**Background**

An operator of drone-racing halls and flying schools runs its own fleet and repairs it at the track. Crashes are daily, so spare parts and repair time cost it more than wear does. It needs a five-inch FPV quadcopter for racing and freestyle, with analog video, delivered complete except for the battery and its straps.

**Goals**

- 5,000 craft a year, at a factory cost of about 150 euros each.
- No more than 480 g without battery and action camera.
- Fits a storage bay of 340 x 340 x 100 mm with its propellers on.
- Draws 3,400 W in bursts of a few seconds. The structure carries 16 N of thrust at each rotor.
- Takes a 10 g landing on one corner, fully loaded, without breaking.
- Has no structural resonance below 100 Hz with the motors fitted, so that the flight control can be tuned tightly.
- The pilot's camera can be set by hand from level to 45 degrees up.
- A broken arm or propeller is changed at the track with hand tools, without soldering and with the electronics left in place.

**Constraints**

- Battery: six-cell lithium polymer, 22.2 V nominal, 25.2 V full, 1,400 mAh, 225 g, with an XT60 plug. It must stay put in 10 g turns.
- Propellers: 127 mm in diameter.
- Pilot's camera: standard 19 mm wide body with an M2 thread in each side.
- Action camera: 150 g, on the standard foot with two 3 mm fingers and an M5 thumb screw.
- Radio control at 868 MHz, video at 5.8 GHz.
- It lands on grass, gravel and concrete, and the motors must not touch the ground.

The designer's answer:

**What the brief asks of the structure**

At the mass limit the loaded craft weighs 480 + 225 + 150 = 855 g, or 8.4 N. Three cases size it:

- Full throttle: 16 N up at each rotor.
- Landing on one corner at 10 g: 84 N up at one motor.
- A 10 g turn: 22 N from the battery and 15 N from the action camera.

**Where the rotors stand**

The blades turn level with the upper part of the body, so their discs must pass beside it. On a 160 mm square they would come to 80 - 63.5 = 16.5 mm from the centre line, and the antenna holder at the tail is already about 16.6 mm wide to each side. The storage bay would allow a 213 mm square, but that lengthens the free arm from 82 to 110 mm and raises its bending moment by a third. I take 173 mm. The discs then stay 23 mm from the centre line, and the tips pass 46 mm apart.

The battery goes on top, on a rubber pad. Under the frame it would be the first thing to hit the ground.

**Arms that break alone**

A one-piece cross would have the fewest parts, but one broken arm would scrap the whole frame. I use four separate 5 mm arms between a 2.5 mm bottom plate and a 2.5 mm clamp plate. One outline serves all four corners, two of them turned over, so the operator stocks a single arm.

Three screws pass through each root. The innermost also holds the circuit boards, so the arm has an open slot there. With the other two screws out and this one slackened, a front arm slides off and the boards stay. A rear arm meets the video transmitter after about 5 mm, so it must be swung about the board screw as it comes out.

Carbon-epoxy sheet costs several times as much as phenolic laminate, but phenolic arms would break in the corner landing and swing at about 56 Hz with 42 g of motor and propeller. So arms, bottom plate and clamp plate are routed from carbon-epoxy sheet with fibres in four directions, which bears about 400 MPa:

- Section at the clamp's edge: 14.2 mm wide, so 14.2 x 5² / 6 = 59 mm³.
- Full thrust: 16 x 82 / 59 = 22 MPa.
- Landing on one corner: 84 x 82 / 59 = 117 MPa. Phenolic breaks at about 100.
- Plates in that landing, if the two had to bend alone at the board screw, 101 mm from the motor and with 18 mm of width left beside the hole: 2 x 18 x 2.5² / 6 = 37.5 mm³, so 84 x 101 / 37.5 = 226 MPa. Phenolic could break here too.
- Stiffness at about 50 GPa: 3 x 50,000 x 137 / 82³ = 37 N/mm, so the tip rises 0.4 mm at full thrust. Phenolic, at about 7 GPa, would give 5.2 N/mm and 3 mm.

The 2 mm top plate is less critical and stays phenolic. If all 22 N of the battery stood midway between the posts, the section beside a slot would see 22 x 56.6 / 4 / 8.4 = 37 MPa.

**Motors that can be rebuilt**

The propeller needs about 0.15 N m for 15 N of thrust at 32,000 rpm, an estimate still to be tested. An 1,800 rpm/V motor gives 60 / (2π x 1,800) = 0.0053 N m per ampere, so it draws 28 to 29 A. At its 35 A peak it gives 0.19 N m. Its continuous rating is 0.12 N m, so full throttle is for bursts.

A sealed motor would be scrapped for one bent shaft. Here, with the motor off its arm, the rotor lifts out of its bearings after one M2.5 screw, so base and stator are kept. Wound stators, magnets and 684 bearings are bought. The base and the spoked bell are turned and milled in 7075 aluminium. The flux ring is turned in free-cutting steel, and the shaft is turned, hardened and ground in 420 stainless.

Thrust reaches the lower bearing through an O-ring that also preloads the pair. Its preload is only a few newtons by estimate, so at full thrust the rotor rises slightly and hangs on the ring.

**Soft parts meet the ground**

A TPU guard wraps each arm's head and ends in a skid. The four skids hold the bottom plate 6 mm up and the lowest screw heads 2.35 mm up. The motor screws also hold the guards. They enter the motor by 3.1 mm and stop 2.1 mm short of the coils. The guard has 1.9 mm of TPU under their heads, so even crushed flat it lets no screw touch a coil.

With 20,000 guards a year, printing would be slow, so guards, bumpers, holders and the action camera's mount are injection moulded. That asks for about 1 degree of draft on most walls. The propellers are moulded in polycarbonate.

**The camera's nose**

Two milled 7075 sides join bottom and top plate round the camera. Two M2 screws squeeze TPU inserts against its body, and their friction holds the tilt. An 8 g camera with its mass 5 mm off the pivot needs 0.008 x 98 x 5 = 4 N mm in a 10 g turn. Screws pulling only 20 N each, at a friction of 0.3 and a 5 mm radius, hold 60 N mm.

**Power, boards and leads**

The speed controller and the flight controller sit on silicone grommets on the standard 30.5 mm square. The video transmitter lies behind them. Two 4.4 mm battery leads run through a spark suppressor to the speed controller. The suppressor bears on a wall of the receiver's holder, which grips two posts, so a pull on the plug ends in the frame and not in the speed controller's solder joints.

The capacitor lies on that holder. With its cable tie it reaches 0.5 mm below the top plate, which sets the 22 mm posts. Motor wires run along the arms under clear polycarbonate covers. The harness plugs have 2, 3, 4 and 5 ways, so none fits another's socket.

**Assembly and trackside work**

Motors are built first. Then arms and clamp plate go onto the bottom plate, followed by posts, transmitter, motors with guards, boards, tail, camera cage and top plate. Propellers go on last, each under one M5 lock nut.

To change an arm, the mechanic peels off the wire cover, takes out four motor screws and two root screws, and slackens the board screw. No joint is unsoldered. A new stator does need three soldered wires.

**Verdict on each target**

- Volume: not shown yet. The processes suit it, but 5,000 craft need 20,000 arms from one outline and 20,000 motors with 14 glued magnets each; the machine and assembly hours have to be worked out.
- Cost: not costed, so 150 euros each is still open; parts and labour must be priced before release. The phenolic top plate, one arm for four places, moulded TPU and rebuildable motors serve it; the carbon arms and plates work against it.
- Mass: met, 438 g of the 480 g allowed.
- Storage: met, 300 x 300 mm over the discs and 89 mm to the top of the raised battery plug, in a bay of 340 x 340 x 100 mm.
- Power: missed at nominal voltage. Four motors at 35 A take 4 x 35 x 22.2 = 3,108 W, and 3,400 W would need 24.3 V at the plug under load. At 22.2 V it would take 3,400 / 22.2 = 153 A, or 38 A per motor, and so other motors and propellers, and a spark suppressor for more than the present 150 A. At the 16 N asked of the structure, these propellers draw about 16 / 15 x 29 = 31 A each, or 4 x 31 x 22.2 = 2,750 W; will the buyer accept that?
- Thrust of 16 N: met for arm strength at 22 MPa of about 400. The rotor's rise on its O-ring is to be tested.
- Landing at 10 g on one corner: met. The arm sees 117 MPa and the plates, even bending alone, 226 MPa; carbon-epoxy bears about 400.
- Resonance: missed until the whole frame is worked out. With 42 g of motor and propeller the arm by itself swings at about 150 Hz.
- Camera tilt: met from level to 45 degrees up; the lens meets the plates only at 52 degrees down and 64 up.
- Repair: met for propellers and front arms. The rear arms' way out past the transmitter is to be tested.
- Battery, 127 mm propellers, pilot's camera and radio bands: met. The strap's hold in a 10 g turn is to be tested. So is the range of the radio control, as the T antenna's ends lie about 4 mm from the rear arms, whose carbon conducts and can detune it.
- Action camera: its foot fits; the sway of its soft mount is to be tested.
- Ground contact: met at rest on flat ground, with the motors' lowest point, the shaft screw's head, 12 mm up. Sharp gravel can still reach the bumper screws, so the bumpers must be thickened round their heads.

The 150 Hz leaves out the mass of guard, screws and arm, which lowers it. The give of the plates at the arms' roots lowers it further. A sum for the frame with its motors has yet to show that it stays above 100 Hz, and I would not release this craft for full-power flight before that.

Other weak spots are mine too. The speed controller has no heat spreader and would overheat at full current in still air, so it must be set to cut back its own current as it heats. The XT60 is rated for 60 A and sees 140 A in bursts. The flight control must be set to hold it to 60 A between bursts, whose safe length is to be tested on the plug. There is no fuse; only the plug isolates the battery. A fuse beside the plug must open on a short but pass the bursts; its rating is to be tested.

The model that follows has no fuse and neither of these current limits. The fuse, both limits, the thicker bumpers, the safe length of the bursts, the sums for resonance, volume and cost, and the buyer's answer on power hold up its release.

design.py (build123d, millimetres) builds the pieces and their assembly, and ends with product, the parts list, where each made piece names the folder of its shop programs. Its other words: bodies: what moves as one, the first standing still; joins: how the copies of a body hold; joints: a tree, each at 0 in the pose drawn; holds_by: the pair that keeps a setting, or hand, or load; cables: drawn only; order: each copy with the way it comes from, and how far; show: about six seconds of the product at work; in_place: wound, tied or threaded where it sits; carries: the load of its use; yearly: how many are made in a year; spec: the ratings, loads, sizes and flows of such a product; drives: what moves each axis; tools: tool points with their payload; balances: it walks, flies, swims or balances; tolerances: datums, sizes and fits that matter, by piece. Part 1 of 2:

FILE: design.py
"""Five-inch FPV freestyle quadcopter, 6S, analog video. The nose points to -y; the pilot's left is +x."""
import functools
import math

from build123d import *


# Outlines are corners (x, y, radius); a HALF runs from the centre line round the +x side and back to it.

# ---- Frame
MOTOR_XY = 86.5
ARM_REACH = MOTOR_XY * math.sqrt(2)
PLATE_T, ARM_T, TOP_T = 2.5, 5, 2
SHORT_STANDOFF, STANDOFF_D, STANDOFF_THREAD = 22, 5, 7.5
LONG_STANDOFF = SHORT_STANDOFF + PLATE_T + ARM_T
Z_BOTTOM = 6
Z_ARM = Z_BOTTOM + PLATE_T
Z_CLAMP = Z_ARM + ARM_T
Z_DECK = Z_CLAMP + PLATE_T
Z_TOP = Z_DECK + SHORT_STANDOFF
Z_ROOF = Z_TOP + TOP_T
M3_CLEAR, M2_CLEAR, PRESS_NUT_HOLE, PRESS_NUT_H = 3.2, 2.2, 4.2, 1.5
EDGE_BREAK = 0.3
DRAFT = 1
SHUT_OFF = 4  # the lean of a shoe's open end, where its mould shuts steel on steel
SQUEEZE = 0.25  # of a TPU grip, across
QUARTERS = [(1, -1), (-1, -1), (-1, 1), (1, 1)]  # front left, front right, rear right, rear left

STACK, MINI_STACK, WHOOP_STACK = 30.5 / 2, 20 / 2, 25.5 / 2  # the three standard board patterns
ARM_SCREW = 23.25
POST_X, POST_Y, TAIL_POST_Y = 12.5, 28.3, 81
BAY_Y = 55.3
CAGE_SCREW_X, CAGE_FOOT_Y, CAGE_HEAD_Y = 14.3, -68.5, -63.3
BUZZER_Y, BUZZER_HOLE, BUZZER_SCREW = -36, 7.6, (5, -42.2)
LOBE_R, WAIST_R = 7.3, 18
LOBE_Y = ARM_SCREW + LOBE_R
WAIST_X = LOBE_R * math.sqrt(2)
LOBE = (LOBE_Y + WAIST_X, LOBE_Y, LOBE_R)
WAIST = [(LOBE[0], -LOBE_Y, LOBE_R), (WAIST_X, 0, WAIST_R), LOBE]
NOSE_X, SPINE_X, TAIL_X, TAIL_Y = 17.4, 16.4, 16.7, 86.5
NOSE_HALF = [(0, -76, 4), (9, -73.7, 8), (NOSE_X, -75, 3)]
BOTTOM_HALF = [*NOSE_HALF, (NOSE_X, -58, 8), (SPINE_X, -54, 8), (SPINE_X, -LOBE_Y, 1.5), *WAIST, (SPINE_X, LOBE_Y, 1.5), (SPINE_X, 35.5, 3),
               (18.2, 38, 3), (18.2, 42.5, 3), (14.6, 46, 3), (14.6, 64.5, 3), (18.2, 68, 3), (18.2, 73, 2), (TAIL_X, 74.8, 2), (TAIL_X, TAIL_Y, 3)]
KEYHOLE_HALF = [(4.4, -52.2, 4.3), (4.4, -59.8, 1.2), (7.6, -60, 1.2), (7.6, -63, 1.4)]
BOTTOM_VENTS = [[(1.6, -25.3, 1.1), (4.5, -27.2, 1.1), (4.5, -20.2, 1.1), (1.6, -18.2, 1.1)],
                [(1.8, 35.2, 1.2), (7, 37.6, 1.2), (7, 43.5, 1.2), (1.8, 41.1, 1.2)],
                [(1.8, 47.1, 1.2), (7, 49.5, 1.2), (7, 62.9, 1.2), (1.8, 60.5, 1.2)]]
GILLS, GILL_L, GILL_W = [(4.4, -48.7, -27), (4.4, 72.4, 27)], 6.2, 2.2  # x, y, angle
CENTRE_VENTS = [(-2.1, -2.7, 5.8, 2.6), (-2.1, 1.2, 5.8, 2.6), (3.7, -2.2, 3.4, 8.8), (3.7, 5, 3.4, 3)]  # x, y, width, length
CLAMP_EAR_X, CLAMP_EAR_Y = 8, 32.7
CLAMP_HALF = [(4, -24, 3), (CLAMP_EAR_X, -CLAMP_EAR_Y, 3), (SPINE_X, -CLAMP_EAR_Y, 3), (19, -LOBE_Y, 2), *WAIST,
              (19, LOBE_Y, 2), (SPINE_X, CLAMP_EAR_Y, 3), (CLAMP_EAR_X, CLAMP_EAR_Y, 3), (4, 24, 3)]
CLAMP_WINDOW = 14
BROW_HALF = [(6.7, -61.3, 2), (10, -67, 2), (17.5, -67, 3)]
TOP_HALF = [*BROW_HALF, (17.5, -57, 8), (16.7, -53, 8), (16.7, -17, 4), (14.3, -12, 4), (14.3, 21, 4), (16, 25, 4), (16, 31.5, 4), (14.3, 35.5, 4),
            (14.3, 72, 4), (16, 76, 4), (16, 85, 3), (7.5, 85, 2), (6.5, 75.5, 3)]
TOP_SLOTS, TOP_SLOT_W, TOP_SLOT_R = [(0, 8), (15, 8), (43.5, 6), (58, 14)], 16, 2  # y, length
PAD_T = 2.5  # the pack lies 0.85 above the screws' heads
PAD_HALF = [(8, -12.5, 3), (13.7, -10, 2), (13.7, POST_Y - 3.6, 0.8), (8.9, POST_Y - 3.6, 3.4), (8.9, POST_Y + 3.6, 3.4), (13.7, POST_Y + 3.6, 0.8),
            (13.7, 72, 1.5), (8, 74.5, 1.5), (8, 68.5, 2)]

# ---- Arm and guard: x runs outward from the motor's axis, the horn lies at +y
ARM_NECK_W, ARM_NECK_X = 11.8, -15
ARM_HEAD = [(-2.5, -13.6, 13), (11.8, -8, 9), (11.2, 4.2, 7), (19, 9.6, 0.8), (9.5, 13.2, 22), (-3.5, 12.4, 20)]
ARM_ROOT, ARM_HEEL_X = [(22.4, CLAMP_EAR_Y, 4), (CLAMP_EAR_X, CLAMP_EAR_Y, 4), (CLAMP_EAR_X, 14.5, 3)], 13.5  # in the frame's x and y
ARM_SLOT_W = 3.3
MOTOR_SCREW_R, MOTOR_RELIEF = 16 / 2, 7.5  # standard 16 mm motor face
GUARD_WALL, GUARD_PLAY, GUARD_MOUTH_X = 1.4, 0.1, -13.4
GUARD_CONE_H, GUARD_SKID_R, GUARD_SEAT_Z, GUARD_RECESS, GUARD_CORE_DEPTH = 6.8, 3.6, 6.6, 6.8, 4
GUARD_ROUND, GUARD_LEDGE, GUARD_SKID_CROWN = 0.6, 1.1, (2.4, 15, 6)  # the crown: its flat's radius, its slope, their blend
COVER_FROM, COVER_L = 47, 50
COVER_HALF = [(5, 0), (5, 2.2), (3.6, 3.6)]
COVER_INSIDE_HALF = [(4, 0), (4, 1.8), (3.2, 2.6)]

# ---- Bumpers
BUMPER_T, BUMPER_PLAY, BUMPER_ROUND = 2, 0.1, 0.7
FRONT_BUMPER_H, REAR_BUMPER_H = 5.5, 4.4
FRONT_BUMPER_HALF = [(0, -77.6, 5.5), (9, -75.3, 1), (18.9, -76.8, 4.5), (18.9, -64.4, 1), (8, -64.4, 10), (0, -67.2, 5)]
REAR_BUMPER_HALF = [(18.2, 75.6, 1.5), (18.2, 88, 3.5), (6.5, 88, 3.5), (3.3, 82.3, 3)]

# ---- Motor 2207
BASE_T, BASE_HUB_D, BASE_FOOT_D, BASE_FILLET = 3.2, 12, 6.2, 1.6
COLUMN_D, COLUMN_TOP, COLUMN_WEB_D = 10.6, 14.5, 7.5
BEARING_BORE, BEARING_D, BEARING_W, BEARING_SEAT = 4, 9, 4, 8.99  # 684 bearing, N7 seat
BEARING_Z = (1, COLUMN_TOP - BEARING_W)
SEAT_BAND, PRELOAD_BAND = (-0.009, 0.006), 0.02  # N7 about the seat as drawn; plus or minus, on the faces that set the O-ring's squeeze
GLUE_GAP = 0.02
STATOR_D, STATOR_H, STATOR_Z, SLOTS = 22, 7, 6.8, 12  # no motor screw reaches the coils, even with its guard crushed flat
YOKE_D, TOOTH_W, SHOE_T, SHOE_GAP = 13.2, 2.2, 0.7, 1.2
COIL_END, COIL_R = 1.6, (6.7, 10.1)
LUG, LUG_X, LUG_Z = (2, 6, 3.1), -10.4, 3.4  # the leads pass 1 mm under the bell
MAGNETS, AIR_GAP, MAGNET_H, MAGNET_W = 14, 0.2, 8, 4.4
RING_ID, RING_LIP_D, RING_LIP_H = 24.4, 23.2, 1.3
BELL_D, BELL_BORE, BELL_Z = 28.5, 26.9, 5.3
COMB_D, COMB_Z, NOTCH_PLAY, NOTCH_OUT, NOTCH_R, NOTCH_TOP = 23.6, 13.8, 0.05, 13.35, 1, 14.7  # a toothed shoulder in the bell spaces the magnets
PUTTY_T, PUTTY_H, PUTTY_ARC = 0.7, 0.8, 25  # each rotor is spun and trimmed to grade G6.3, 0.4 g mm; the dab's size and place vary
BELL_ROOF_Z, BELL_SHOULDER, BELL_SHOULDER_R, BELL_TOP = 15.9, 15.7, 4, 19.7
RING_H, MAGNET_Z = COMB_Z - BELL_Z, BELL_Z + RING_LIP_H
SPOKES, SPOKE_W, VENT_OUT, VENT_R, VENT_FLOOR = 18, 0.8, 12.7, 0.8, BELL_ROOF_Z - 0.2
SHAFT_END, SHAFT_TOP, JOURNAL_D = 0.4, 34.5, 3.993  # g5 journal: it slides in both bearings, so the O-ring preloads them and the bell lifts off
SHAFT_NOSE_D, SHAFT_NOSE_H, COLLAR_D = 5.4, 0.4, 6.8
SHAFT_SEAT_D, SHAFT_PRESS, SHAFT_SEAT_TOP = 5.5, 0.03, 19.5
PROP_THREAD, THREAD_FROM, SHAFT_HOLLOW = 5, 24, (2.5, 9)  # M5 x 0.8
SHAFT_SCREW, SHAFT_SCREW_DEPTH = 2.5, 5.5
ORING_CORD, WASHER_T = 0.8, 0.5

# ---- Propeller 5 x 3, three blades: about 15 N of thrust at 32000 rpm, 0.15 N m and 29 A
HUB_D, HUB_H, HUB_BORE, BORE_DRAFT, BLADES, CAMBER = 12.9, 6.5, 5.05, 0.6, 3, 0.04
TRAILING_EDGE, ROOT_FILLET = 0.4, 1
NOSE_SHARE, TAIL_T, TAIL_POWER = 0.22, 1.4, 8  # the mould fills polycarbonate to 1 mm, so the aerofoil stays full until close to its trailing edge
BLADE = [(4, 3, 3.7, -3, 1.6, 3.4), (9, 4.3, 4.7, -4.6, 1.3, 2.8), (14, 5.4, 5.5, -5.8, 0.8, 2.2), (20, 6.3, 5.7, -6.3, 0.6, 1.8),
         (27, 6.6, 5.3, -5.9, 0.6, 1.6), (36, 6.3, 4.7, -4.9, 1.1, 1.5), (45, 5.7, 4.2, -4.1, 1.6, 1.4), (53, 5, 3.7, -3.6, 1.8, 1.3),
         (58, 4.2, 3.4, -3.5, 1.8, 1.3), (61, 2.9, 3, -3.5, 1.8, 1.2), (62.7, 0.8, 2.6, -3.6, 1.8, 1.1), (63.5, -1.6, 2.2, -3.7, 1.8, 0.8)]  # radius; leading edge y, z; trailing edge y, z; thickness
PROP_ANGLE = {1: 34, -1: 97.5}  # clockwise, anticlockwise

# ---- Camera and cage: outlines in the frame's y and z
CAMERA_W, CAMERA_FRONT, CAMERA_BACK, LENS_D, LENS_L = 19, 4, 6, 14, 10.5  # standard 19 mm micro camera
LOCK_RING_D, LOCK_RING_L, LOCK_RING_FLUTES = 14.8, 3, 40
PIVOT_Y, PIVOT_Z, CAMERA_TILT = -62.2, 23.6, 17
CAMERA_SWING = (-52, 64)  # flown at 0 to 45; at these ends the lens meets the plates
INSERT_T, INSERT_FLANGE = 1.8, (14, 15, 3)
CAGE_X, CAGE_T, CAGE_BOSS_T = CAMERA_W / 2 + INSERT_T, 4, 6
CAGE = [(-72.5, Z_ARM, 0.5), (-75, 29, 2), (-73.2, 33.2, 3), (-67.5, Z_TOP, 2), (-57, Z_TOP, 1.5), (-53, 29, 3), (-53, 19, 3), (-60, Z_ARM, 1.5)]
CAGE_WINDOW = (10, 10.4, 2.6)
CAGE_FOOT_TOP, CAGE_HEAD_Z, CAGE_HEAD_FRONT = 16.4, 29.3, -68  # the head reaches past the point of its tapping drill
CAGE_THREAD, CAGE_DRILLED = 6.8, 7.6
CAGE_TAPS = [(CAGE_FOOT_Y, Z_ARM, 1), (CAGE_HEAD_Y, Z_TOP, -1)]  # y, z, way in

# ---- Action camera mount: standard three-prong interface, 3.2 gaps and a captive M5 nut; the thumb screw comes with the camera
MOUNT_T, PRONG_Y, PRONG_Z, PRONG_R, PRONG_HOLE = 2, -38.5, 10, 7.5, 5.2
PRONG_GAP, MID_PRONG_T, SIDE_PRONG_T = 3.2, 3.1, 4.5  # at the root
SIDE_PRONG_X = (MID_PRONG_T + SIDE_PRONG_T) / 2 + PRONG_GAP
PRONGS = [(-SIDE_PRONG_X, SIDE_PRONG_T), (0, MID_PRONG_T), (SIDE_PRONG_X, SIDE_PRONG_T)]
PRONG_FOOT = (-53, -30.7)
MOUNT_NUT_AF, MOUNT_NUT_H, THUMB_SEAT_D = 8, 2.5, 12  # ISO 4035 M5, sunk in the left prong
MOUNT_NUT_X = SIDE_PRONG_X + SIDE_PRONG_T / 2 - MOUNT_NUT_H
MOUNT_EAR, MOUNT_EAR_T, MOUNT_RECESS = [(SIDE_PRONG_X, -44), (18, -31.5), (18, -20), (SIDE_PRONG_X, -20)], 3.2, 6.1
MOUNT_HALF = [*BROW_HALF, (17.5, -52, 4), (14, -43, 3), (16.7, -35, 4), (16.7, -23.5, 1.5), (8, -23.5, 2), (6.5, -28, 2)]
HIP_LOW, HIP_HIGH, HIP_H = [(13.5, -59), (16.5, -52.5), (13.2, -43), (13.2, -35), (9, -31.8)], [(8.6, -49), (9, -46), (9, -42), (9, -37), (8.6, -35)], 4.5

# ---- Tail
T_ANTENNA_Y, T_ANTENNA_Z, T_BODY_D, T_SPAN = 98, 14, 5, 147
GRIP_D, T_GRIP_D = STANDOFF_D - SQUEEZE, T_BODY_D - SQUEEZE
FIN_PLAN = [(8, 76.5, 4.4), (17, 76.5, 4.4), (17, 86, 3), (18, 90, 3), (18, 101.5, 0.6), (17.2, 102.5, 0.6), (17.2, 106, 0.6), (16.3, 107, 0.6),
            (16.3, 116.5, 0.6), (12.4, 116.5, 0.6), (12.4, 85.5, 0.4), (8, 85.5, 3.9)]
FIN_SIDE = [(75, Z_ARM, 0), (118, Z_ARM, 0), (118, 13.7, 0), (106, 16.2, 2), (101, 18.3, 2), (94, 18.6, 3), (86, 17.2, 3), (75, 17.2, 0)]
FIN_SCREW_X, M2_PILOT = 14.9, 1.6
MAST_ANGLE, MAST_Y, MAST_Z, MAST_D, MAST_L, MAST_SUNK = 32, 89.6, 31.1, 3.6, 48, 5
MAST_GRIP_D, MAST_GRIP_L = MAST_D - 0.2, 8
MAST_CAP_D, MAST_TIP_D, MAST_CAP_L = 13.6, 11.8, 20
SMA_FLANGE, SMA_SCREW_X, SMA_THREAD, SMA_PITCH, SMA_L = (16, 5.7, 1.6), 12.2 / 2, 6.35, 0.706, 9.5  # standard two-hole SMA socket, 1/4-36
SMA_NUT_D, SMA_NUT_FROM, SMA_NUT_TO = 8, 5, 13
HOLDER_X, HOLDER_FRONT, HOLDER_NOTCH, HOLDER_KEEL, HOLDER_CHINE_Z = 16.6, 77, (7.2, 84.6), (4.5, 24.7), 31
HOLDER_HEEL = (88.5, 27)  # y where the keel ends, z of the sloping face's lower edge
TUBE_X, TUBE_UP, TUBE_D, TUBE_BORE, TUBE_L, TUBE_POINT, TUBE_ROUND = 13.2, 2.7, 5.6, 3, 12, 0.9, 0.5

# ---- Stack
BOARD_T, BOARD_HOLE, GROMMET_D, GROMMET_SHORT, GROMMET_LONG = 1.6, 4, 6, 2, 3
GROMMET_H = GROMMET_SHORT + BOARD_T + GROMMET_LONG
Z_GROMMET = Z_DECK + PRESS_NUT_H
Z_ESC = Z_GROMMET + GROMMET_SHORT
Z_FC = Z_GROMMET + GROMMET_H + GROMMET_LONG
Z_STACK_NUT = Z_GROMMET + 2 * GROMMET_H
ESC_X, ESC_Y, FC_HALF, FC_EAR_R = 17.5, 22.5, 17.5, 3.3
ESC_QUARTER = [(ESC_X, 8, 4), (24.4, 17.2, 1.5), (17.2, 24.4, 1.5), (14.5, ESC_Y, 3)]
MOTOR_PAD_R, MOTOR_PAD_PITCH, BATTERY_PAD, CAPACITOR_PAD_X = 27.2, 2.9, (3.6, 19.4), 6.6
SOCKET_IN, SOCKET_H, PLUG_OUT, PLUG_TIGHT = 3.3, 2.9, 4.4, 0.04  # JST SH, 1 mm pitch
FRONT_SOCKET_X, REAR_SOCKET_X = 8, 7.6
BUZZER_WAYS, CAMERA_WAYS, RADIO_WAYS, VTX_WAYS = 2, 3, 4, 5  # no plug fits another's socket

# ---- Rear bay and nose bay
VTX_W, VTX_H, VTX_FIN_H, VTX_COAX, VTX_HEADER = 38.5, 7.5, 3, (2.5, 4.5), (12.8, -4)
Z_TRAY, TRAY_T, TRAY_RING_D, TRAY_WALL, TRAY_BACK_WALL = 18.8, 1.2, 7.2, 1.4, 2
Z_BAY, Z_TRAY_TOP = Z_TRAY + TRAY_T, 26.5
SUPPRESSOR, SUPPRESSOR_Y = (18, 10, 5.5), 30.6
TRAY_X = (SUPPRESSOR[0] - SQUEEZE) / 2 + TRAY_WALL
TRAY_FRONT, TRAY_BACK = SUPPRESSOR_Y - SUPPRESSOR[1] / 2 - TRAY_WALL, SUPPRESSOR_Y + SUPPRESSOR[1] / 2 + TRAY_BACK_WALL
CAPACITOR_D, CAPACITOR_L, CAPACITOR_Y = 10, 20, 24
Z_CAPACITOR = Z_TRAY_TOP + CAPACITOR_D / 2
RECEIVER, RECEIVER_X, RECEIVER_Y = (4, 18, 11), -10.9, 47.5
Z_SHELF, Z_SHELF_TOP = 23, 33  # the receiver's bay, 4.5 above the outermost fins
Z_RECEIVER = Z_SHELF + TRAY_T
TRAY_SOLE = [(10, Z_TRAY), (TRAY_BACK, Z_TRAY), (TRAY_BACK + Z_SHELF - Z_TRAY, Z_SHELF), (90, Z_SHELF)]  # y, z
TIE_Y, TIE_W, TIE_T, TIE_HEAD = 34.3, 2.5, 1, (3.6, 4.5, 4.5)
BUZZER_D, BUZZER_H, BUZZER_HOLDER_H = 9, 5.5, 6
BUZZER_HOLDER_HALF = [(7.4, -44.6, 2.3), (7.4, -40, 3), (5.8, -38, 3), (5.8, -30.2, 5.7)]

# ---- Battery lead
LEAD_D, LEAD_BEND, LEAD_RISE_Y, LEAD_LEAN, LEAD_FREE = 4.4, 14, 80.5, 27, 22
Z_LEAD = Z_ESC + BOARD_T + LEAD_D / 2
XT60_W, XT60_T, XT60_L, XT60_CAP_L, XT60_PITCH, XT60_KEY = 15.8, 8.1, 13, 11, 7.2, 2.6
XT60_SEAM_HALF = [(0, XT60_CAP_L - 1.1), (5.2, XT60_CAP_L - 0.2), (9, XT60_CAP_L - 2)]

UP = (Align.CENTER, Align.CENTER, Align.MIN)
DOWN = (Align.CENTER, Align.CENTER, Align.MAX)


def sin(degrees):
    return math.sin(math.radians(degrees))


def cos(degrees):
    return math.cos(math.radians(degrees))


def tan(degrees):
    return math.tan(math.radians(degrees))


def both_sides(half):
    """A half outline and its mirror image."""
    return [*half, *((-x, *rest) for x, *rest in reversed(half) if x)]


def pair(x, y):
    return [(x, y), (-x, y)]


def four(x, y, centre_y=0):
    return [(i * x, centre_y + j * y) for i, j in QUARTERS]


def grown(corners, by):
    """The same anticlockwise outline, larger all round."""
    out = []
    for before, (x, y, r), after in zip([corners[-1], *corners], corners, [*corners[1:], corners[0]]):
        a, b = Vector(x - before[0], y - before[1]).normalized(), Vector(after[0] - x, after[1] - y).normalized()
        shift = Vector(a.Y + b.Y, -a.X - b.X) * (by / (1 + a.dot(b)))
        out.append((x + shift.X, y + shift.Y, r and r + math.copysign(1, a.cross(b).Z) * by))
    return out


def outline(corners, plane=Plane.XY):
    """A sketch of straight edges and corner radii."""
    with BuildSketch(plane) as sketch:
        with BuildLine():
            FilletPolyline([c[:2] for c in corners], radius=[c[2] if len(c) > 2 else 0 for c in corners], close=True)
        make_face()
    return sketch.sketch


def turned(corners):
    """A half section (r, z), to be revolved about z."""
    return outline(corners, Plane.XZ)


def drafted(sketch, height, angle=DRAFT):
    """A level sketch extruded upward, its walls leaning in."""
    with BuildPart() as prism:
        extrude(sketch, height, dir=(0, 0, 1))
        draft(prism.faces().sort_by(Axis.Z)[1:-1], Plane.XY.offset(sketch.center().Z), angle)
    return prism.part


def shoe(corners, top, height, open_end, inward):
    """An anticlockwise outline, drafted downward from top. The corners at its open end lean further, along inward."""
    more = height * (tan(SHUT_OFF) - tan(DRAFT))
    sole = [(x + inward[0] * more, y + inward[1] * more, r) if corner in open_end else (x, y, r) for corner, (x, y, r) in zip(corners, grown(corners, -height * tan(DRAFT)))]
    with BuildPart() as blank:
        loft([outline(corners, Plane.XY.offset(top)), outline(sole, Plane.XY.offset(top - height))], ruled=True)
    return blank.part


def on_arm(x, y):
    """A point of the frame's rear left quarter, as it lies on the arm."""
    return (x + y) / math.sqrt(2) - ARM_REACH, (y - x) / math.sqrt(2)


def mirrored(part, plane):
    with BuildPart() as other:
        add(part)
        mirror(about=plane, mode=Mode.REPLACE)
    return other.part


POSTS = four(POST_X, POST_Y)
TAIL_POSTS = pair(POST_X, TAIL_POST_Y)
PRESS_NUTS = four(STACK, STACK) + four(ARM_SCREW, ARM_SCREW)
MOTOR_SCREWS = four(MOTOR_SCREW_R / math.sqrt(2), MOTOR_SCREW_R / math.sqrt(2))
BOTTOM_HOLES = {M3_CLEAR: PRESS_NUTS + POSTS + TAIL_POSTS + four(STACK, STACK, BAY_Y) + pair(CAGE_SCREW_X, CAGE_FOOT_Y),
                M2_CLEAR: four(MINI_STACK, MINI_STACK) + four(MINI_STACK, MINI_STACK, BAY_Y) + pair(*BUZZER_SCREW),
                2: four(WHOOP_STACK, WHOOP_STACK, BAY_Y)}
CLAMP_HOLES = {PRESS_NUT_HOLE: PRESS_NUTS, M3_CLEAR: POSTS, M2_CLEAR: four(MINI_STACK, MINI_STACK)}
TOP_HOLES = {M3_CLEAR: POSTS + TAIL_POSTS + pair(CAGE_SCREW_X, CAGE_HEAD_Y)}
ARM_HOLES = {M3_CLEAR: [on_arm(ARM_SCREW, ARM_SCREW), on_arm(POST_X, POST_Y), *MOTOR_SCREWS]}
MOUNT_SCREWS = pair(CAGE_SCREW_X, CAGE_HEAD_Y) + pair(POST_X, -POST_Y)


# ---- Plates and arm

@functools.cache
def make_bottom_plate():
    with BuildPart() as plate:
        extrude(outline(both_sides(BOTTOM_HALF)), PLATE_T, dir=(0, 0, 1))
        with BuildSketch():
            add(outline(both_sides(KEYHOLE_HALF)))
            for vent in BOTTOM_VENTS:
                add(outline(vent))
            for x, y, angle in GILLS:
                with Locations((x, y)):
                    SlotOverall(GILL_L, GILL_W, rotation=angle)
            mirror(about=Plane.YZ)
            for x, y, width, length in CENTRE_VENTS:
                with Locations((x, y)):
                    RectangleRounded(width, length, GILL_W / 2)
            with Locations((0, BUZZER_Y)):
                Circle(BUZZER_HOLE / 2)
        extrude(amount=PLATE_T, both=True, mode=Mode.SUBTRACT)
        for d, places in BOTTOM_HOLES.items():
            with Locations(*places):
                Hole(d / 2)
    return plate.part


@functools.cache
def make_clamp_plate():
    with BuildPart() as plate:
        extrude(outline(both_sides(CLAMP_HALF)), PLATE_T, dir=(0, 0, 1))
        Hole(CLAMP_WINDOW / 2)
        for d, places in CLAMP_HOLES.items():
            with Locations(*places):
                Hole(d / 2)
    return plate.part


def top_slots():
    with BuildSketch() as slots:
        for y, length in TOP_SLOTS:
            with Locations((0, y)):
                RectangleRounded(TOP_SLOT_W, length, TOP_SLOT_R)
    return slots.sketch


@functools.cache
def make_top_plate():
    with BuildPart() as plate:
        extrude(outline(both_sides(TOP_HALF)), TOP_T, dir=(0, 0, 1))
        extrude(top_slots(), TOP_T, mode=Mode.SUBTRACT)
        for d, places in TOP_HOLES.items():
            with Locations(*places):
                Hole(d / 2)
    return plate.part


@functools.cache
def make_battery_pad():
    with BuildPart() as pad:
        extrude(outline(both_sides(PAD_HALF)), PAD_T, dir=(0, 0, 1))
        extrude(top_slots(), PAD_T, mode=Mode.SUBTRACT)
    return pad.part


@functools.cache
def make_arm():
    """One piece for all four places: two are turned over. Neighbours butt at the waist."""
    waist = [(*on_arm(WAIST_X + WAIST_R * (math.sqrt(2) - 1), 0.1), 0.4), (*on_arm(WAIST_X + WAIST_R * (math.sqrt(2) - 1), WAIST_R * tan(22.5)), WAIST_R - 2)]
    root = [(*on_arm(x, y), r) for x, y, r in ARM_ROOT]
    side, end = ARM_SLOT_W / 2, on_arm(STACK, STACK)[0] + ARM_SLOT_W / 2
    root += [(root[-1][0], side, 1), (end, side, M3_CLEAR / 2), (end, -side, M3_CLEAR / 2),
             (*on_arm(ARM_HEEL_X, ARM_HEEL_X - side * math.sqrt(2)), 2), (*on_arm(ARM_HEEL_X, 0.1), 1)]
    with BuildPart() as arm:
        extrude(outline([*root, *waist, (ARM_NECK_X, -ARM_NECK_W / 2, 8), *ARM_HEAD, (ARM_NECK_X, ARM_NECK_W / 2, 8)]), ARM_T, dir=(0, 0, 1))
        Hole(MOTOR_RELIEF / 2)
        for d, places in ARM_HOLES.items():
            with Locations(*places):
                Hole(d / 2)
    return arm.part


def standoff(length):
    """Knurled, tapped M3 from both ends."""
    r, c = STANDOFF_D / 2, EDGE_BREAK
    with BuildPart() as post:
        revolve(turned([(0, 0), (r - c, 0), (r, c), (r, length - c), (r - c, length), (0, length)]), Axis.Z)
        Cylinder(2.5 / 2, length, align=UP, mode=Mode.SUBTRACT)
        with Locations((0, 0, 0), (0, 0, length - STANDOFF_THREAD)):
            Cylinder(3 / 2, STANDOFF_THREAD, align=UP, mode=Mode.SUBTRACT)
    return post.part


@functools.cache
def make_short_standoff():
    return standoff(SHORT_STANDOFF)


@functools.cache
def make_long_standoff():
    return standoff(LONG_STANDOFF)


COVER_SECTION = [*COVER_HALF, *((-y, z) for y, z in reversed(COVER_HALF)), *((-y, z) for y, z in COVER_INSIDE_HALF), *reversed(COVER_INSIDE_HALF)]


@functools.cache
def make_wire_cover():
    with BuildPart() as cover:
        extrude(outline(COVER_SECTION, Plane.YZ), COVER_L, dir=(1, 0, 0))
    return cover.part


# ---- Guards and bumpers

def head_outline(by):
    """The arm's head and a stub of its neck, larger all round."""
    stub = ARM_NECK_X - 10
    return grown([(stub, -ARM_NECK_W / 2, 0), (ARM_NECK_X, -ARM_NECK_W / 2, 8), *ARM_HEAD, (ARM_NECK_X, ARM_NECK_W / 2, 8), (stub, ARM_NECK_W / 2, 0)], by)


@functools.cache
def guard_body():
    """The guard before its pocket: a drafted band round the arm's head, a ledge, and a cone down to the rounded skid."""
    corners = head_outline(GUARD_PLAY + GUARD_WALL)
    mouth = [(GUARD_MOUTH_X, a[1] + (b[1] - a[1]) * (GUARD_MOUTH_X - a[0]) / (b[0] - a[0]), GUARD_WALL) for a, b in ((corners[1], corners[2]), (corners[-2], corners[-3]))]
    rim = [mouth[0], *corners[2:-2], mouth[1]]
    shoulder = outline(grown(rim, -GUARD_LEDGE), Plane.XY.offset(GUARD_CONE_H)).wire()
    skid = [Edge.make_three_point_arc(*(Vector((e @ t).X, (e @ t).Y).normalized() * GUARD_SKID_R for t in (0, 0.5, 1))) for e in shoulder.edges()]
    with BuildPart() as body:
        add(Solid(Shell([Face(shoulder), Face(Wire(skid)), *map(Face.make_surface_from_curves, shoulder.edges(), skid)])).fix())
        flat, slope, blend = GUARD_SKID_CROWN
        revolve(turned([(0, 0), (flat, 0, blend), (flat + 30, 30 * tan(slope)), (0, Z_CLAMP)]), Axis.Z, mode=Mode.INTERSECT)
        with BuildPart() as band:
            add(shoe(rim, Z_CLAMP, Z_CLAMP - GUARD_CONE_H, mouth, (1, 0)))
            fillet(band.edges().group_by(Axis.Z)[0], GUARD_ROUND)
    return body.part


@functools.cache
def guard_pocket():
    with BuildPart() as pocket:
        extrude(outline(head_outline(GUARD_PLAY + ARM_T * tan(DRAFT)), Plane.XY.offset(Z_CLAMP)), ARM_T, dir=(0, 0, -1), taper=DRAFT)
        with Locations((0, 0, Z_ARM)):  # cored, and room for the shaft's screw
            Cone(MOTOR_RELIEF / 2 - 2.2, MOTOR_RELIEF / 2, GUARD_CORE_DEPTH, align=DOWN)
    return pocket.part


@functools.cache
def make_guard_a():
    with BuildPart() as guard:
        add(guard_body())
        add(guard_pocket(), mode=Mode.SUBTRACT)
        with Locations(*MOTOR_SCREWS):
            Cone(GUARD_RECESS / 2, GUARD_RECESS / 2 - GUARD_SEAT_Z * tan(DRAFT), GUARD_SEAT_Z, align=UP, mode=Mode.SUBTRACT)
            Cylinder(M3_CLEAR / 2, Z_ARM, align=UP, mode=Mode.SUBTRACT)
    return guard.part


@functools.cache
def make_guard_b():
    return mirrored(make_guard_a(), Plane.XZ)


@functools.cache
def bumper_body(front):
    half, height = (FRONT_BUMPER_HALF, FRONT_BUMPER_H) if front else (REAR_BUMPER_HALF, REAR_BUMPER_H)
    open_end, inward = (half[3:], (0, -1)) if front else (half[:1], (0, 1))  # the edge that the plate passes over
    with BuildPart() as body:
        add(shoe(both_sides(half), height, height, both_sides(open_end), inward))
        fillet(body.edges().group_by(Axis.Z)[0], BUMPER_ROUND)
    return body.part


def bumper(front):
    """A shoe under the end of the bottom plate, with a rim round its edge."""
    half, screws = ([*NOSE_HALF, (NOSE_X, -55, 0)], pair(CAGE_SCREW_X, CAGE_FOOT_Y)) if front else ([(TAIL_X, 70, 0), BOTTOM_HALF[-1]], TAIL_POSTS)
    with BuildPart() as piece:
        add(bumper_body(front))
        extrude(outline(grown(both_sides(half), BUMPER_PLAY + ARM_T * tan(DRAFT)), Plane.XY.offset(BUMPER_T + ARM_T)), ARM_T, dir=(0, 0, -1), taper=DRAFT, mode=Mode.SUBTRACT)
        with Locations(*screws):
            Hole(M3_CLEAR / 2)
    return piece.part


@functools.cache
def make_front_bumper():
    return bumper(True)


@functools.cache
def make_rear_bumper():
    return bumper(False)


# ---- Motor

def base_outline():
    with BuildSketch() as star:
        Circle(BASE_HUB_D / 2 + 0.3)
        for angle in (45, -45):
            SlotCenterToCenter(2 * MOTOR_SCREW_R, BASE_FOOT_D, rotation=angle)
        fillet([v for v in star.vertices() if math.hypot(v.X, v.Y) < MOTOR_SCREW_R - 1], BASE_FILLET)
    return star.sketch


@functools.cache
def make_motor_base():
    c, seat, web, column = EDGE_BREAK, BEARING_SEAT / 2, COLUMN_WEB_D / 2, COLUMN_D / 2
    lower, upper = BEARING_Z[0] + BEARING_W, BEARING_Z[1]
    with BuildPart() as base:
        extrude(base_outline(), BASE_T)
        revolve(turned([(0, 0), (BASE_HUB_D / 2, 0), (BASE_HUB_D / 2, STATOR_Z), (column, STATOR_Z), (column, COLUMN_TOP - c), (column - c, COLUMN_TOP), (0, COLUMN_TOP)]), Axis.Z)
        revolve(turned([(0, 0), (seat + c, 0), (seat, c), (seat, lower), (web, lower), (web, upper), (seat, upper), (seat, COLUMN_TOP - c), (seat + c, COLUMN_TOP), (0, COLUMN_TOP)]), Axis.Z, mode=Mode.SUBTRACT)
        with Locations(*MOTOR_SCREWS):
            Cylinder(3 / 2, BASE_T, align=UP, mode=Mode.SUBTRACT)  # M3
    return base.part


def bell_vent():
    apex = SPOKE_W / 2 / sin(180 / SPOKES)
    wide = (VENT_OUT - apex) * tan(180 / SPOKES)
    return outline([(apex, 0, VENT_R), (VENT_OUT, -wide, VENT_R), (VENT_OUT, wide, VENT_R)])


def bell_notch():
    half = (MAGNET_W + NOTCH_PLAY) / 2
    return outline([(STATOR_D / 2 - 1, -half, NOTCH_R), (NOTCH_OUT, -half, NOTCH_R), (NOTCH_OUT, half, NOTCH_R), (STATOR_D / 2 - 1, half, NOTCH_R)])


BELL_OUTSIDE = [(BELL_D / 2 - EDGE_BREAK, BELL_Z, 0), (BELL_D / 2, BELL_Z + EDGE_BREAK, 0), (BELL_D / 2, BELL_SHOULDER, BELL_SHOULDER_R), (10.5, 18.2, 9), (HUB_D / 2, BELL_TOP, 0)]


@functools.cache
def make_bell():
    seat = SHAFT_SEAT_D / 2
    with BuildPart() as bell:
        revolve(turned([*BELL_OUTSIDE, (seat, BELL_TOP), (seat, BELL_ROOF_Z + EDGE_BREAK), (seat + EDGE_BREAK, BELL_ROOF_Z), (COMB_D / 2, BELL_ROOF_Z),
                        (COMB_D / 2, COMB_Z), (BELL_BORE / 2, COMB_Z), (BELL_BORE / 2, BELL_Z)]), Axis.Z)
        with BuildSketch(Plane.XY.offset(COMB_Z)):
            with PolarLocations(0, MAGNETS):
                add(bell_notch())
        extrude(amount=NOTCH_TOP - COMB_Z, dir=(0, 0, 1), mode=Mode.SUBTRACT)
        with BuildSketch(Plane.XY.offset(VENT_FLOOR)):
            with PolarLocations(0, SPOKES):
                add(bell_vent())
        extrude(amount=BELL_TOP - VENT_FLOOR, dir=(0, 0, 1), mode=Mode.SUBTRACT)
    return bell.part


@functools.cache
def make_flux_ring():
    outer, c = BELL_BORE / 2 - GLUE_GAP, EDGE_BREAK
    with BuildPart() as ring:
        revolve(turned([(RING_LIP_D / 2, 0), (outer, 0), (outer, RING_H - c), (outer - c, RING_H), (RING_ID / 2, RING_H), (RING_ID / 2, RING_LIP_H), (RING_LIP_D / 2, RING_LIP_H)]), Axis.Z)
    return ring.part


@functools.cache
def make_motor_shaft():
    c, journal, seat, top = EDGE_BREAK, JOURNAL_D / 2, (SHAFT_SEAT_D + SHAFT_PRESS) / 2, PROP_THREAD / 2
    collar = COLUMN_TOP + SHAFT_NOSE_H
    with BuildPart() as shaft:
        revolve(turned([(0, SHAFT_END), (journal - c, SHAFT_END), (journal, SHAFT_END + c), (journal, COLUMN_TOP), (SHAFT_NOSE_D / 2, COLUMN_TOP), (SHAFT_NOSE_D / 2, collar),
                        (COLLAR_D / 2, collar), (COLLAR_D / 2, BELL_ROOF_Z), (seat, BELL_ROOF_Z), (seat, SHAFT_SEAT_TOP - 0.5), (top, SHAFT_SEAT_TOP),
                        (top, SHAFT_TOP - 0.5), (top - 0.5, SHAFT_TOP), (0, SHAFT_TOP)]), Axis.Z)
        with Locations((0, 0, SHAFT_END)):
            Cylinder(SHAFT_SCREW / 2, SHAFT_SCREW_DEPTH, align=UP, mode=Mode.SUBTRACT)  # M2.5
            Cylinder(2.05 / 2, SHAFT_SCREW_DEPTH + 1, align=UP, mode=Mode.SUBTRACT)
        with Locations((0, 0, SHAFT_TOP)):
            Hole(SHAFT_HOLLOW[0] / 2, SHAFT_HOLLOW[1])
    return shaft.part


@functools.cache
def make_stator_core():
    with BuildPart() as core:
        with BuildSketch(Plane.XY.offset(STATOR_Z)):
            Circle(STATOR_D / 2)
            Circle(STATOR_D / 2 - SHOE_T, mode=Mode.SUBTRACT)
            with PolarLocations(STATOR_D / 2, SLOTS, 180 / SLOTS):
                Rectangle(4 * SHOE_T, SHOE_GAP, mode=Mode.SUBTRACT)
            Circle(YOKE_D / 2)
            with PolarLocations((YOKE_D + STATOR_D) / 4 - SHOE_T / 2, SLOTS):
                Rectangle((STATOR_D - YOKE_D) / 2, TOOTH_W)
            Circle(COLUMN_D / 2 + GLUE_GAP, mode=Mode.SUBTRACT)
        extrude(amount=STATOR_H)
    return core.part


@functools.cache
def make_winding():
    """Twelve coils, the links between them, and the sleeved joint to the three leads."""
    with BuildPart() as coil:
        for r in COIL_R:
            with BuildSketch(Plane.YZ.offset(r)):
                with Locations((0, STATOR_Z + STATOR_H / 2)):
                    RectangleRounded(2 * r * tan(180 / SLOTS) - 0.7, STATOR_H + 2 * COIL_END, 1.2)
        loft()
        with Locations((sum(COIL_R) / 2, 0, STATOR_Z)):
            Box(STATOR_H, TOOTH_W, STATOR_H, align=UP, mode=Mode.SUBTRACT)
    with BuildPart() as winding:
        with PolarLocations(0, SLOTS):
            add(coil.part)
        revolve(turned([(6.3, STATOR_Z - 1.2), (7.2, STATOR_Z - 1.2), (7.2, STATOR_Z - 0.3), (6.3, STATOR_Z - 0.3)]), Axis.Z)
        with Locations((LUG_X + LUG[0] / 2, 0, LUG_Z - 1)):
            Box(*LUG, align=UP)
    return winding.part


@functools.cache
def make_magnet():
    with BuildPart() as magnet:
        with BuildSketch():
            Circle(RING_ID / 2 - GLUE_GAP)
            Circle(STATOR_D / 2 + AIR_GAP, mode=Mode.SUBTRACT)
            Rectangle(RING_ID, MAGNET_W, align=(Align.MIN, Align.CENTER), mode=Mode.INTERSECT)
        extrude(amount=MAGNET_H)
    return magnet.part


@functools.cache
def make_putty():
    wall, low = COMB_D / 2, NOTCH_TOP + 0.1
    with BuildPart() as dab:
        revolve(turned([(wall - PUTTY_T, low, 0.3), (wall, low), (wall, low + PUTTY_H), (wall - PUTTY_T, low + PUTTY_H, 0.3)]), Axis.Z, PUTTY_ARC)
    return dab.part


def tube(bore, outside, height):
    with BuildPart() as ring:
        Cylinder(outside / 2, height, align=UP)
        Hole(bore / 2)
    return ring.part


# ---- Propellers

def blade_point(row, s, side):
    """A point of the aerofoil, at the share s of its chord: on its back (side 1), its camber line (0) or its face (-1)."""
    r, y1, z1, y0, z0, thick = row
    nose, tail = min(s / NOSE_SHARE, 1), max(s - NOSE_SHARE, 0) / (1 - NOSE_SHARE)
    rear = min(thick, TAIL_T)
    body = thick - (thick - rear) * tail ** 2
    half = math.sqrt(body ** 2 * nose * (2 - nose) - (rear ** 2 - TRAILING_EDGE ** 2) * tail ** TAIL_POWER) / 2
    return Vector(r, y1 + (y0 - y1) * s, z1 + (z0 - z1) * s + 4 * s * (1 - s) * CAMBER * (y1 - y0) + side * half)


def blade_section(row, steps=12):
    places = range(-steps, steps + 1)
    skin = Edge.make_spline([blade_point(row, sin(80 * k / steps) ** 2 / sin(80) ** 2, math.copysign(1, k)) for k in places], parameters=list(places))
    return Face(Wire([skin, Edge.make_line(skin @ 1, skin @ 0)]))


@functools.cache
def make_propeller_ccw():
    with BuildPart() as blade:
        loft([blade_section(row) for row in BLADE])
    with BuildPart() as propeller:
        Cone(HUB_D / 2, HUB_D / 2 - HUB_H * tan(DRAFT), HUB_H, align=UP, rotation=(0, 0, 180))
        with PolarLocations(0, BLADES):
            add(blade.part)
        fillet(propeller.edges(Select.NEW), ROOT_FILLET)
        Cone(HUB_BORE / 2 + HUB_H * tan(BORE_DRAFT), HUB_BORE / 2, HUB_H, align=UP, mode=Mode.SUBTRACT)
    return propeller.part


@functools.cache
def make_propeller_cw():
    return mirrored(make_propeller_ccw(), Plane.XZ)


@functools.cache
def make_prop_nut():
    with BuildPart() as nut:
        with BuildSketch():
            RegularPolygon(8 / 2, 6, major_radius=False)
        extrude(amount=4.4)
        revolve(turned([(0, 0), (5.9, 0), (5.9, 0.8), (3.9, 1.6), (3.9, 6.2, 1), (0, 6.2)]), Axis.Z)
        Hole(PROP_THREAD / 2)
    return nut.part


# ---- Nose

@functools.cache
def make_cage_left():
    """Drawn lying: x is the frame's y, y the frame's z, z points outward."""
    step = CAGE_BOSS_T - CAGE_T
    with BuildPart() as cage:
        extrude(outline(CAGE), CAGE_BOSS_T, dir=(0, 0, 1))
        extrude(outline([(CAGE_FOOT_TOP, CAGE_BOSS_T), (CAGE_FOOT_TOP + step, CAGE_T), (CAGE_HEAD_Z, CAGE_T), (CAGE_HEAD_Z, CAGE_BOSS_T)], Plane.YZ.offset(PIVOT_Y)), 20, both=True, mode=Mode.SUBTRACT)
        with Locations((CAGE_HEAD_FRONT, CAGE_HEAD_Z, CAGE_T)):
            Box(20, 20, step, align=(Align.MAX, Align.MIN, Align.MIN), mode=Mode.SUBTRACT)
        with BuildSketch():
            with Locations((PIVOT_Y, PIVOT_Z)):
                RectangleRounded(*CAGE_WINDOW)
        extrude(amount=CAGE_BOSS_T, mode=Mode.SUBTRACT)
        for y, z, way in CAGE_TAPS:  # M3
            with Locations(Plane((y, z, CAGE_SCREW_X - CAGE_X), z_dir=(0, way, 0))):
                Cylinder(3 / 2, CAGE_THREAD, align=UP, mode=Mode.SUBTRACT)
                Cylinder(2.5 / 2, CAGE_DRILLED, align=UP, mode=Mode.SUBTRACT)
    return cage.part


@functools.cache
def make_cage_right():
    return mirrored(make_cage_left(), Plane.XY)


@functools.cache
def make_camera_insert():
    with BuildPart() as insert:
        with BuildSketch():
            RectangleRounded(*INSERT_FLANGE)
        extrude(amount=INSERT_T)
        with BuildSketch(Plane.XY.offset(INSERT_T), mode=Mode.PRIVATE) as plug:
            RectangleRounded(CAGE_WINDOW[0] + SQUEEZE, CAGE_WINDOW[1] + SQUEEZE, CAGE_WINDOW[2] + SQUEEZE / 2)
        add(drafted(plug.sketch, CAGE_T, 0.6))
        Hole(M2_CLEAR / 2)
    return insert.part


@functools.cache
def make_camera():
    """Its origin is the pivot; the lens looks toward -y."""
    front, r, ring = CAMERA_FRONT, LENS_D / 2, LOCK_RING_D / 2
    with BuildPart() as camera:
        with BuildSketch(Plane.XZ.offset(-CAMERA_BACK)):
            RectangleRounded(CAMERA_W, CAMERA_W, 1)
        extrude(amount=CAMERA_BACK + front)
        revolve(outline([(0, -front), (ring, -front), (ring, -front - LOCK_RING_L), (r - 1, -front - LOCK_RING_L), (r - 1, -front - 5), (r, -front - 5), (r, -front - LENS_L + 0.5, 0.6),
                         (r - 2.3, -front - LENS_L + 0.5), (r - 2.3, -front - LENS_L + 0.9), (r - 4.5, -front - LENS_L, 8), (0, -front - LENS_L)]), Axis.Y)
        with BuildSketch(Plane.XZ.offset(front + 1)):
            with PolarLocations(ring, LOCK_RING_FLUTES):
                Rectangle(0.4, 0.4, rotation=45)
        extrude(amount=LOCK_RING_L, mode=Mode.SUBTRACT)
        with Locations((0, CAMERA_BACK + 1, 0)):
            Box(6, 2, 3)  # its plug
        for side in (1, -1):
            with Locations(Plane((side * CAMERA_W / 2, 0, 0), z_dir=(side, 0, 0))):
                Hole(2 / 2, 3.5)
    return camera.part


THUMB_SCREW = Plane((MOUNT_NUT_X, PRONG_Y, PRONG_Z), x_dir=(0, 1, 0), z_dir=(1, 0, 0))


def nut_pocket():
    with BuildSketch(THUMB_SCREW) as pocket:
        RegularPolygon((MOUNT_NUT_AF - SQUEEZE) / 2, 6, major_radius=False)
    return pocket.sketch


def prong_side():
    """The prongs' outline in y and z: a round head on a flaring foot."""
    with BuildSketch(Plane.YZ) as side:
        with BuildLine():
            head = CenterArc((PRONG_Y, PRONG_Z), PRONG_R, 3, 140)
            Polyline(head @ 1, (PRONG_FOOT[0], MOUNT_T), (PRONG_FOOT[1], MOUNT_T), head @ 0)
        make_face()
    return side.sketch


@functools.cache
def make_action_mount():
    height = PRONG_Z + PRONG_R + 1
    lean = (height - MOUNT_T) * tan(DRAFT / 2)
    with BuildPart() as prongs:
        extrude(prong_side(), 12, both=True)
        with BuildSketch(Plane.XZ):
            for x, t in PRONGS:
                Polygon((x - t / 2, MOUNT_T), (x + t / 2, MOUNT_T), (x + t / 2 - lean, height), (x - t / 2 + lean, height), align=None)
        extrude(amount=70, mode=Mode.INTERSECT)
    with BuildPart() as hips:
        inner = SIDE_PRONG_X
        add(drafted(outline(both_sides(MOUNT_HALF)), MOUNT_EAR_T))
        extrude(outline(MOUNT_EAR), MOUNT_EAR_T, dir=(0, 0, 1), mode=Mode.INTERSECT)
        loft([outline([(inner, hip[0][1]), *hip, (inner, hip[-1][1])], Plane.XY.offset(z)) for hip, z in ((HIP_LOW, MOUNT_T), (HIP_HIGH, MOUNT_T + HIP_H))], ruled=True)
        with Locations(THUMB_SCREW):
            Hole(THUMB_SEAT_D / 2)
        with Locations((POST_X, -POST_Y, MOUNT_T)):
            Cylinder(MOUNT_RECESS / 2, HIP_H, align=UP, mode=Mode.SUBTRACT)
        mirror(about=Plane.YZ)
    with BuildPart() as mount:
        add(drafted(outline(both_sides(MOUNT_HALF)), MOUNT_T))
        add(prongs.part)
        add(hips.part)
        with Locations(*MOUNT_SCREWS):
            Hole(M3_CLEAR / 2)
        with Locations(THUMB_SCREW):
            Hole(PRONG_HOLE / 2)
        extrude(nut_pocket(), MOUNT_NUT_H, mode=Mode.SUBTRACT)
    return mount.part


@functools.cache
def make_buzzer_holder():
    with BuildPart() as holder:
        add(drafted(outline(both_sides(BUZZER_HOLDER_HALF)), BUZZER_HOLDER_H))
        with Locations((0, BUZZER_Y)):
            Hole((BUZZER_D - SQUEEZE) / 2)
        with Locations(*pair(*BUZZER_SCREW)):
            Hole(M2_PILOT / 2)
    return holder.part

# ---- Tail

@functools.cache
def make_fin_left():
    """Grips a tail standoff and carries one end of the T antenna's body. Drawn at its place in the frame."""
    with BuildPart() as fin:
        add(drafted(outline(FIN_PLAN, Plane.XY.offset(Z_ARM)), 11))
        extrude(outline(FIN_SIDE, Plane.YZ), 25, both=True, mode=Mode.INTERSECT)
        with Locations((POST_X, TAIL_POST_Y, Z_ARM)):
            Cylinder(GRIP_D / 2, 11, align=UP, mode=Mode.SUBTRACT)
        with Locations(Plane.YZ * Pos(T_ANTENNA_Y, T_ANTENNA_Z)):
            Cylinder(T_GRIP_D / 2, 25, align=UP, mode=Mode.SUBTRACT)
        with Locations((FIN_SCREW_X, T_ANTENNA_Y, Z_ARM)):
            Cylinder(M2_PILOT / 2, T_ANTENNA_Z - Z_ARM, align=UP, mode=Mode.SUBTRACT)
    return fin.part


@functools.cache
def make_fin_right():
    return mirrored(make_fin_left(), Plane.YZ)


MAST_WAY = Vector(0, cos(MAST_ANGLE), sin(MAST_ANGLE))
MAST_FACE = Plane((0, MAST_Y, MAST_Z), x_dir=(-1, 0, 0), z_dir=MAST_WAY)


def on_mast_face(z):
    return MAST_Y - (z - MAST_Z) * tan(MAST_ANGLE), z


@functools.cache
def holder_blank():
    """The antenna holder before its slanting bores."""
    (keel_x, keel_z), (notch_x, notch_y) = HOLDER_KEEL, HOLDER_NOTCH
    plan = both_sides([(notch_x, notch_y, 2), (notch_x + 0.8, HOLDER_FRONT, 3), (HOLDER_X, HOLDER_FRONT, 3.9), (HOLDER_X, 95, 0)])
    with BuildPart() as holder:
        add(drafted(outline(grown(plan, 0.15), Plane.XY.offset(keel_z)), Z_TOP - keel_z))
        extrude(outline(both_sides([(keel_x, keel_z), (HOLDER_X + 0.4, HOLDER_CHINE_Z), (HOLDER_X + 0.4, Z_TOP)]), Plane.XZ), 100, both=True, mode=Mode.INTERSECT)
        extrude(outline([(70, keel_z), (HOLDER_HEEL[0], keel_z), on_mast_face(HOLDER_HEEL[1]), on_mast_face(Z_TOP), (70, Z_TOP)], Plane.YZ), 25, both=True, mode=Mode.INTERSECT)
        with Locations(MAST_FACE):
            with Locations(*pair(TUBE_X, TUBE_UP)):
                Cone(TUBE_D / 2, TUBE_D / 2 - TUBE_L * tan(DRAFT / 2), TUBE_L, align=UP)
        fillet(holder.edges().filter_by(GeomType.CIRCLE).group_by(Axis(MAST_FACE.origin, MAST_WAY))[-1], TUBE_ROUND)
        with Locations(*TAIL_POSTS):
            Cylinder(GRIP_D / 2, Z_TOP, align=UP, mode=Mode.SUBTRACT)
    return holder.part


@functools.cache
def make_antenna_holder():
    """Grips both tail standoffs. Its sloping face takes the video antenna's socket, two tubes take whip antennas. Drawn at its place in the frame."""
    with BuildPart() as holder:
        add(holder_blank())
        with Locations(MAST_FACE):
            Cylinder(MAST_GRIP_D / 2, 2 * MAST_GRIP_L, mode=Mode.SUBTRACT)
            with Locations(*pair(SMA_SCREW_X, 0)):
                Cylinder(M2_PILOT / 2, 2 * MAST_GRIP_L, mode=Mode.SUBTRACT)
            with Locations(*pair(TUBE_X, TUBE_UP)):
                Cylinder(TUBE_BORE / 2, TUBE_L, align=UP, mode=Mode.SUBTRACT)
                Cone(0, TUBE_BORE / 2, TUBE_POINT, align=DOWN, mode=Mode.SUBTRACT)
    return holder.part


@functools.cache
def make_antenna_socket():
    length, width, thick = SMA_FLANGE
    with BuildPart() as socket:
        with BuildSketch():
            SlotOverall(length, width)
            Circle(SMA_NUT_D / 2)
            with Locations(*pair(SMA_SCREW_X, 0)):
                Circle(M2_CLEAR / 2, mode=Mode.SUBTRACT)
        extrude(amount=thick)
        Cylinder(SMA_THREAD / 2, SMA_L, align=UP)
        Cylinder(MAST_D / 2, MAST_SUNK, align=DOWN)
    return socket.part


@functools.cache
def make_video_antenna():
    r, bore, nut = MAST_D / 2, SMA_THREAD / 2, SMA_NUT_D / 2
    with BuildPart() as antenna:
        revolve(turned([(0, SMA_L), (bore, SMA_L), (bore, SMA_NUT_FROM), (nut, SMA_NUT_FROM), (nut, SMA_NUT_TO, 1), (r, SMA_NUT_TO), (r, MAST_L - MAST_CAP_L - 5),
                        (MAST_CAP_D / 2, MAST_L - MAST_CAP_L, 2), (MAST_TIP_D / 2, MAST_L, 1.2), (0, MAST_L)]), Axis.Z)
    return antenna.part


@functools.cache
def make_t_antenna():
    r, tip = T_BODY_D / 2, T_SPAN / 2
    with BuildPart() as antenna:
        revolve(outline(both_sides([(tip, 0), (tip, 1.3, 1), (tip - 5, 1.8, 10), (tip - 11, 1.6, 0.6), (tip - 11, 0.75), (19, 0.75), (19, 1.7), (17.8, 1.7), (17.8, r)])), Axis.X)
        with BuildSketch():
            add(outline(both_sides([(1.4, -11), (1.4, -5, 3), (6, -1.5), (6, 0)])))
        extrude(amount=1.4, both=True)
    return antenna.part


@functools.cache
def make_receiver_holder():
    """Stands on the clamp plate and grips two standoffs, ahead of the transmitter's fins. The spark suppressor bears on its back wall, whose slots
    grip the battery leads, so their pull ends in the frame. A raised side bay takes the receiver. Drawn at its place in the frame."""
    ring, lean, height = TRAY_RING_D / 2, tan(DRAFT / 2), Z_TRAY_TOP - Z_TRAY
    bay, start, end = (RECEIVER[0] - SQUEEZE) / 2, TRAY_BACK - TRAY_BACK_WALL, RECEIVER_Y + RECEIVER[1] / 2
    slot, bed = (LEAD_D - SQUEEZE) / 2, Z_LEAD - LEAD_D / 2
    with BuildPart() as tray:
        add(drafted(outline([(RECEIVER_X + side * (bay + TRAY_WALL), y, 0.5) for side, y in ((-1, start), (1, start), (1, end + 1), (-1, end + 1))], Plane.XY.offset(Z_TRAY)), Z_SHELF_TOP - Z_TRAY, DRAFT / 2))
        extrude(outline([*TRAY_SOLE, (90, Z_SHELF_TOP), (TRAY_BACK + 2, Z_SHELF_TOP), (TRAY_BACK + 0.5, Z_TRAY_TOP), (10, Z_TRAY_TOP)], Plane.YZ), 25, both=True, mode=Mode.INTERSECT)
        with BuildPart(mode=Mode.SUBTRACT):
            with BuildSketch(Plane.XY.offset(Z_BAY)):
                with Locations((RECEIVER_X, end)):
                    Rectangle(2 * (bay - (Z_RECEIVER - Z_BAY) * lean), 2 * (end - TRAY_BACK))
            extrude(amount=Z_SHELF_TOP - Z_TRAY, taper=-DRAFT / 2)
            extrude(outline([*((y - TRAY_T * tan(22.5), z + TRAY_T) for y, z in TRAY_SOLE), (90, Z_TOP), (10, Z_TOP)], Plane.YZ), 25, both=True, mode=Mode.INTERSECT)
        add(drafted(outline(both_sides([(TRAY_X, TRAY_FRONT, 1), (TRAY_X, TRAY_BACK, 0.5)]), Plane.XY.offset(Z_TRAY)), height, DRAFT / 2))
        with Locations(*[(x, y, Z_TRAY) for x, y in pair(POST_X, POST_Y)]):
            Cone(ring, ring - height * lean, height, align=UP)
            Cone(ring - (Z_TRAY - Z_DECK) * tan(DRAFT), ring, Z_TRAY - Z_DECK, align=DOWN)
            Hole(GRIP_D / 2)
        with Locations(*[(x, y, Z_DECK) for x, y in pair(POST_X, POST_Y)]):
            Cone(STANDOFF_D / 2, GRIP_D / 2, EDGE_BREAK, align=UP, mode=Mode.SUBTRACT)
        with BuildSketch(Plane.XY.offset(Z_BAY)):
            with Locations((0, SUPPRESSOR_Y)):
                Rectangle(SUPPRESSOR[0] - SQUEEZE, SUPPRESSOR[1])
        extrude(amount=height, taper=-DRAFT / 2, mode=Mode.SUBTRACT)
        for x in (BATTERY_PAD[0], -BATTERY_PAD[0]):
            wide = slot + (Z_TRAY_TOP - bed) * lean
            extrude(outline([(x - slot, bed, 2), (x + slot, bed, 2), (x + wide, Z_TRAY_TOP), (x - wide, Z_TRAY_TOP)], Plane.XZ), 40, both=True, mode=Mode.SUBTRACT)
    return tray.part


@functools.cache
def make_cable_tie():
    """As drawn tight round the receiver holder and over the capacitor."""
    r, rise = CAPACITOR_D / 2, Z_TRAY_TOP - Z_CAPACITOR
    touch = math.degrees(math.atan2(rise, TRAY_X) + math.acos(r / math.hypot(TRAY_X, rise)))
    with BuildPart() as tie:
        with BuildSketch(Plane.XZ):
            with BuildLine():
                crown = CenterArc((0, Z_CAPACITOR), r, touch, 180 - 2 * touch)
                Polyline(crown @ 1, (-TRAY_X, Z_TRAY_TOP), (-TRAY_X, Z_TRAY), (TRAY_X, Z_TRAY), (TRAY_X, Z_TRAY_TOP), crown @ 0)
            bundle = make_face()
            offset(amount=TIE_T)
            add(bundle, mode=Mode.SUBTRACT)
        extrude(amount=TIE_W / 2, both=True)
        with Locations((TRAY_X + TIE_HEAD[0] / 2, 0, Z_TRAY)):
            Box(*TIE_HEAD, align=UP)
    return tie.part


# ---- Boards and bought electrics

ESC_OUTLINE = both_sides([*((x, -y, r) for x, y, r in reversed(ESC_QUARTER)), *ESC_QUARTER])


@functools.cache
def make_speed_controller():
    with BuildPart() as board:
        extrude(outline(ESC_OUTLINE), BOARD_T, dir=(0, 0, 1))
        with Locations(*four(STACK, STACK)):
            Hole(BOARD_HOLE / 2)
    return board.part


@functools.cache
def make_flight_controller():
    with BuildPart() as board:
        with BuildSketch() as shape:
            RectangleRounded(2 * FC_HALF, 2 * FC_HALF, 2.5)
            with Locations(*four(STACK, STACK)):
                Circle(FC_EAR_R)
            fillet(shape.vertices(), 1)
        extrude(amount=BOARD_T)
        with Locations(*four(STACK, STACK)):
            Hole(BOARD_HOLE / 2)
    return board.part


@functools.cache
def make_grommet():
    r, waist, top = GROMMET_D / 2, BOARD_HOLE / 2, GROMMET_SHORT + BOARD_T
    with BuildPart() as grommet:
        revolve(turned([(1.5, 0), (r, 0), (r, GROMMET_SHORT), (waist, GROMMET_SHORT), (waist, top), (r, top), (r, GROMMET_H), (1.5, GROMMET_H)]), Axis.Z)
    return grommet.part
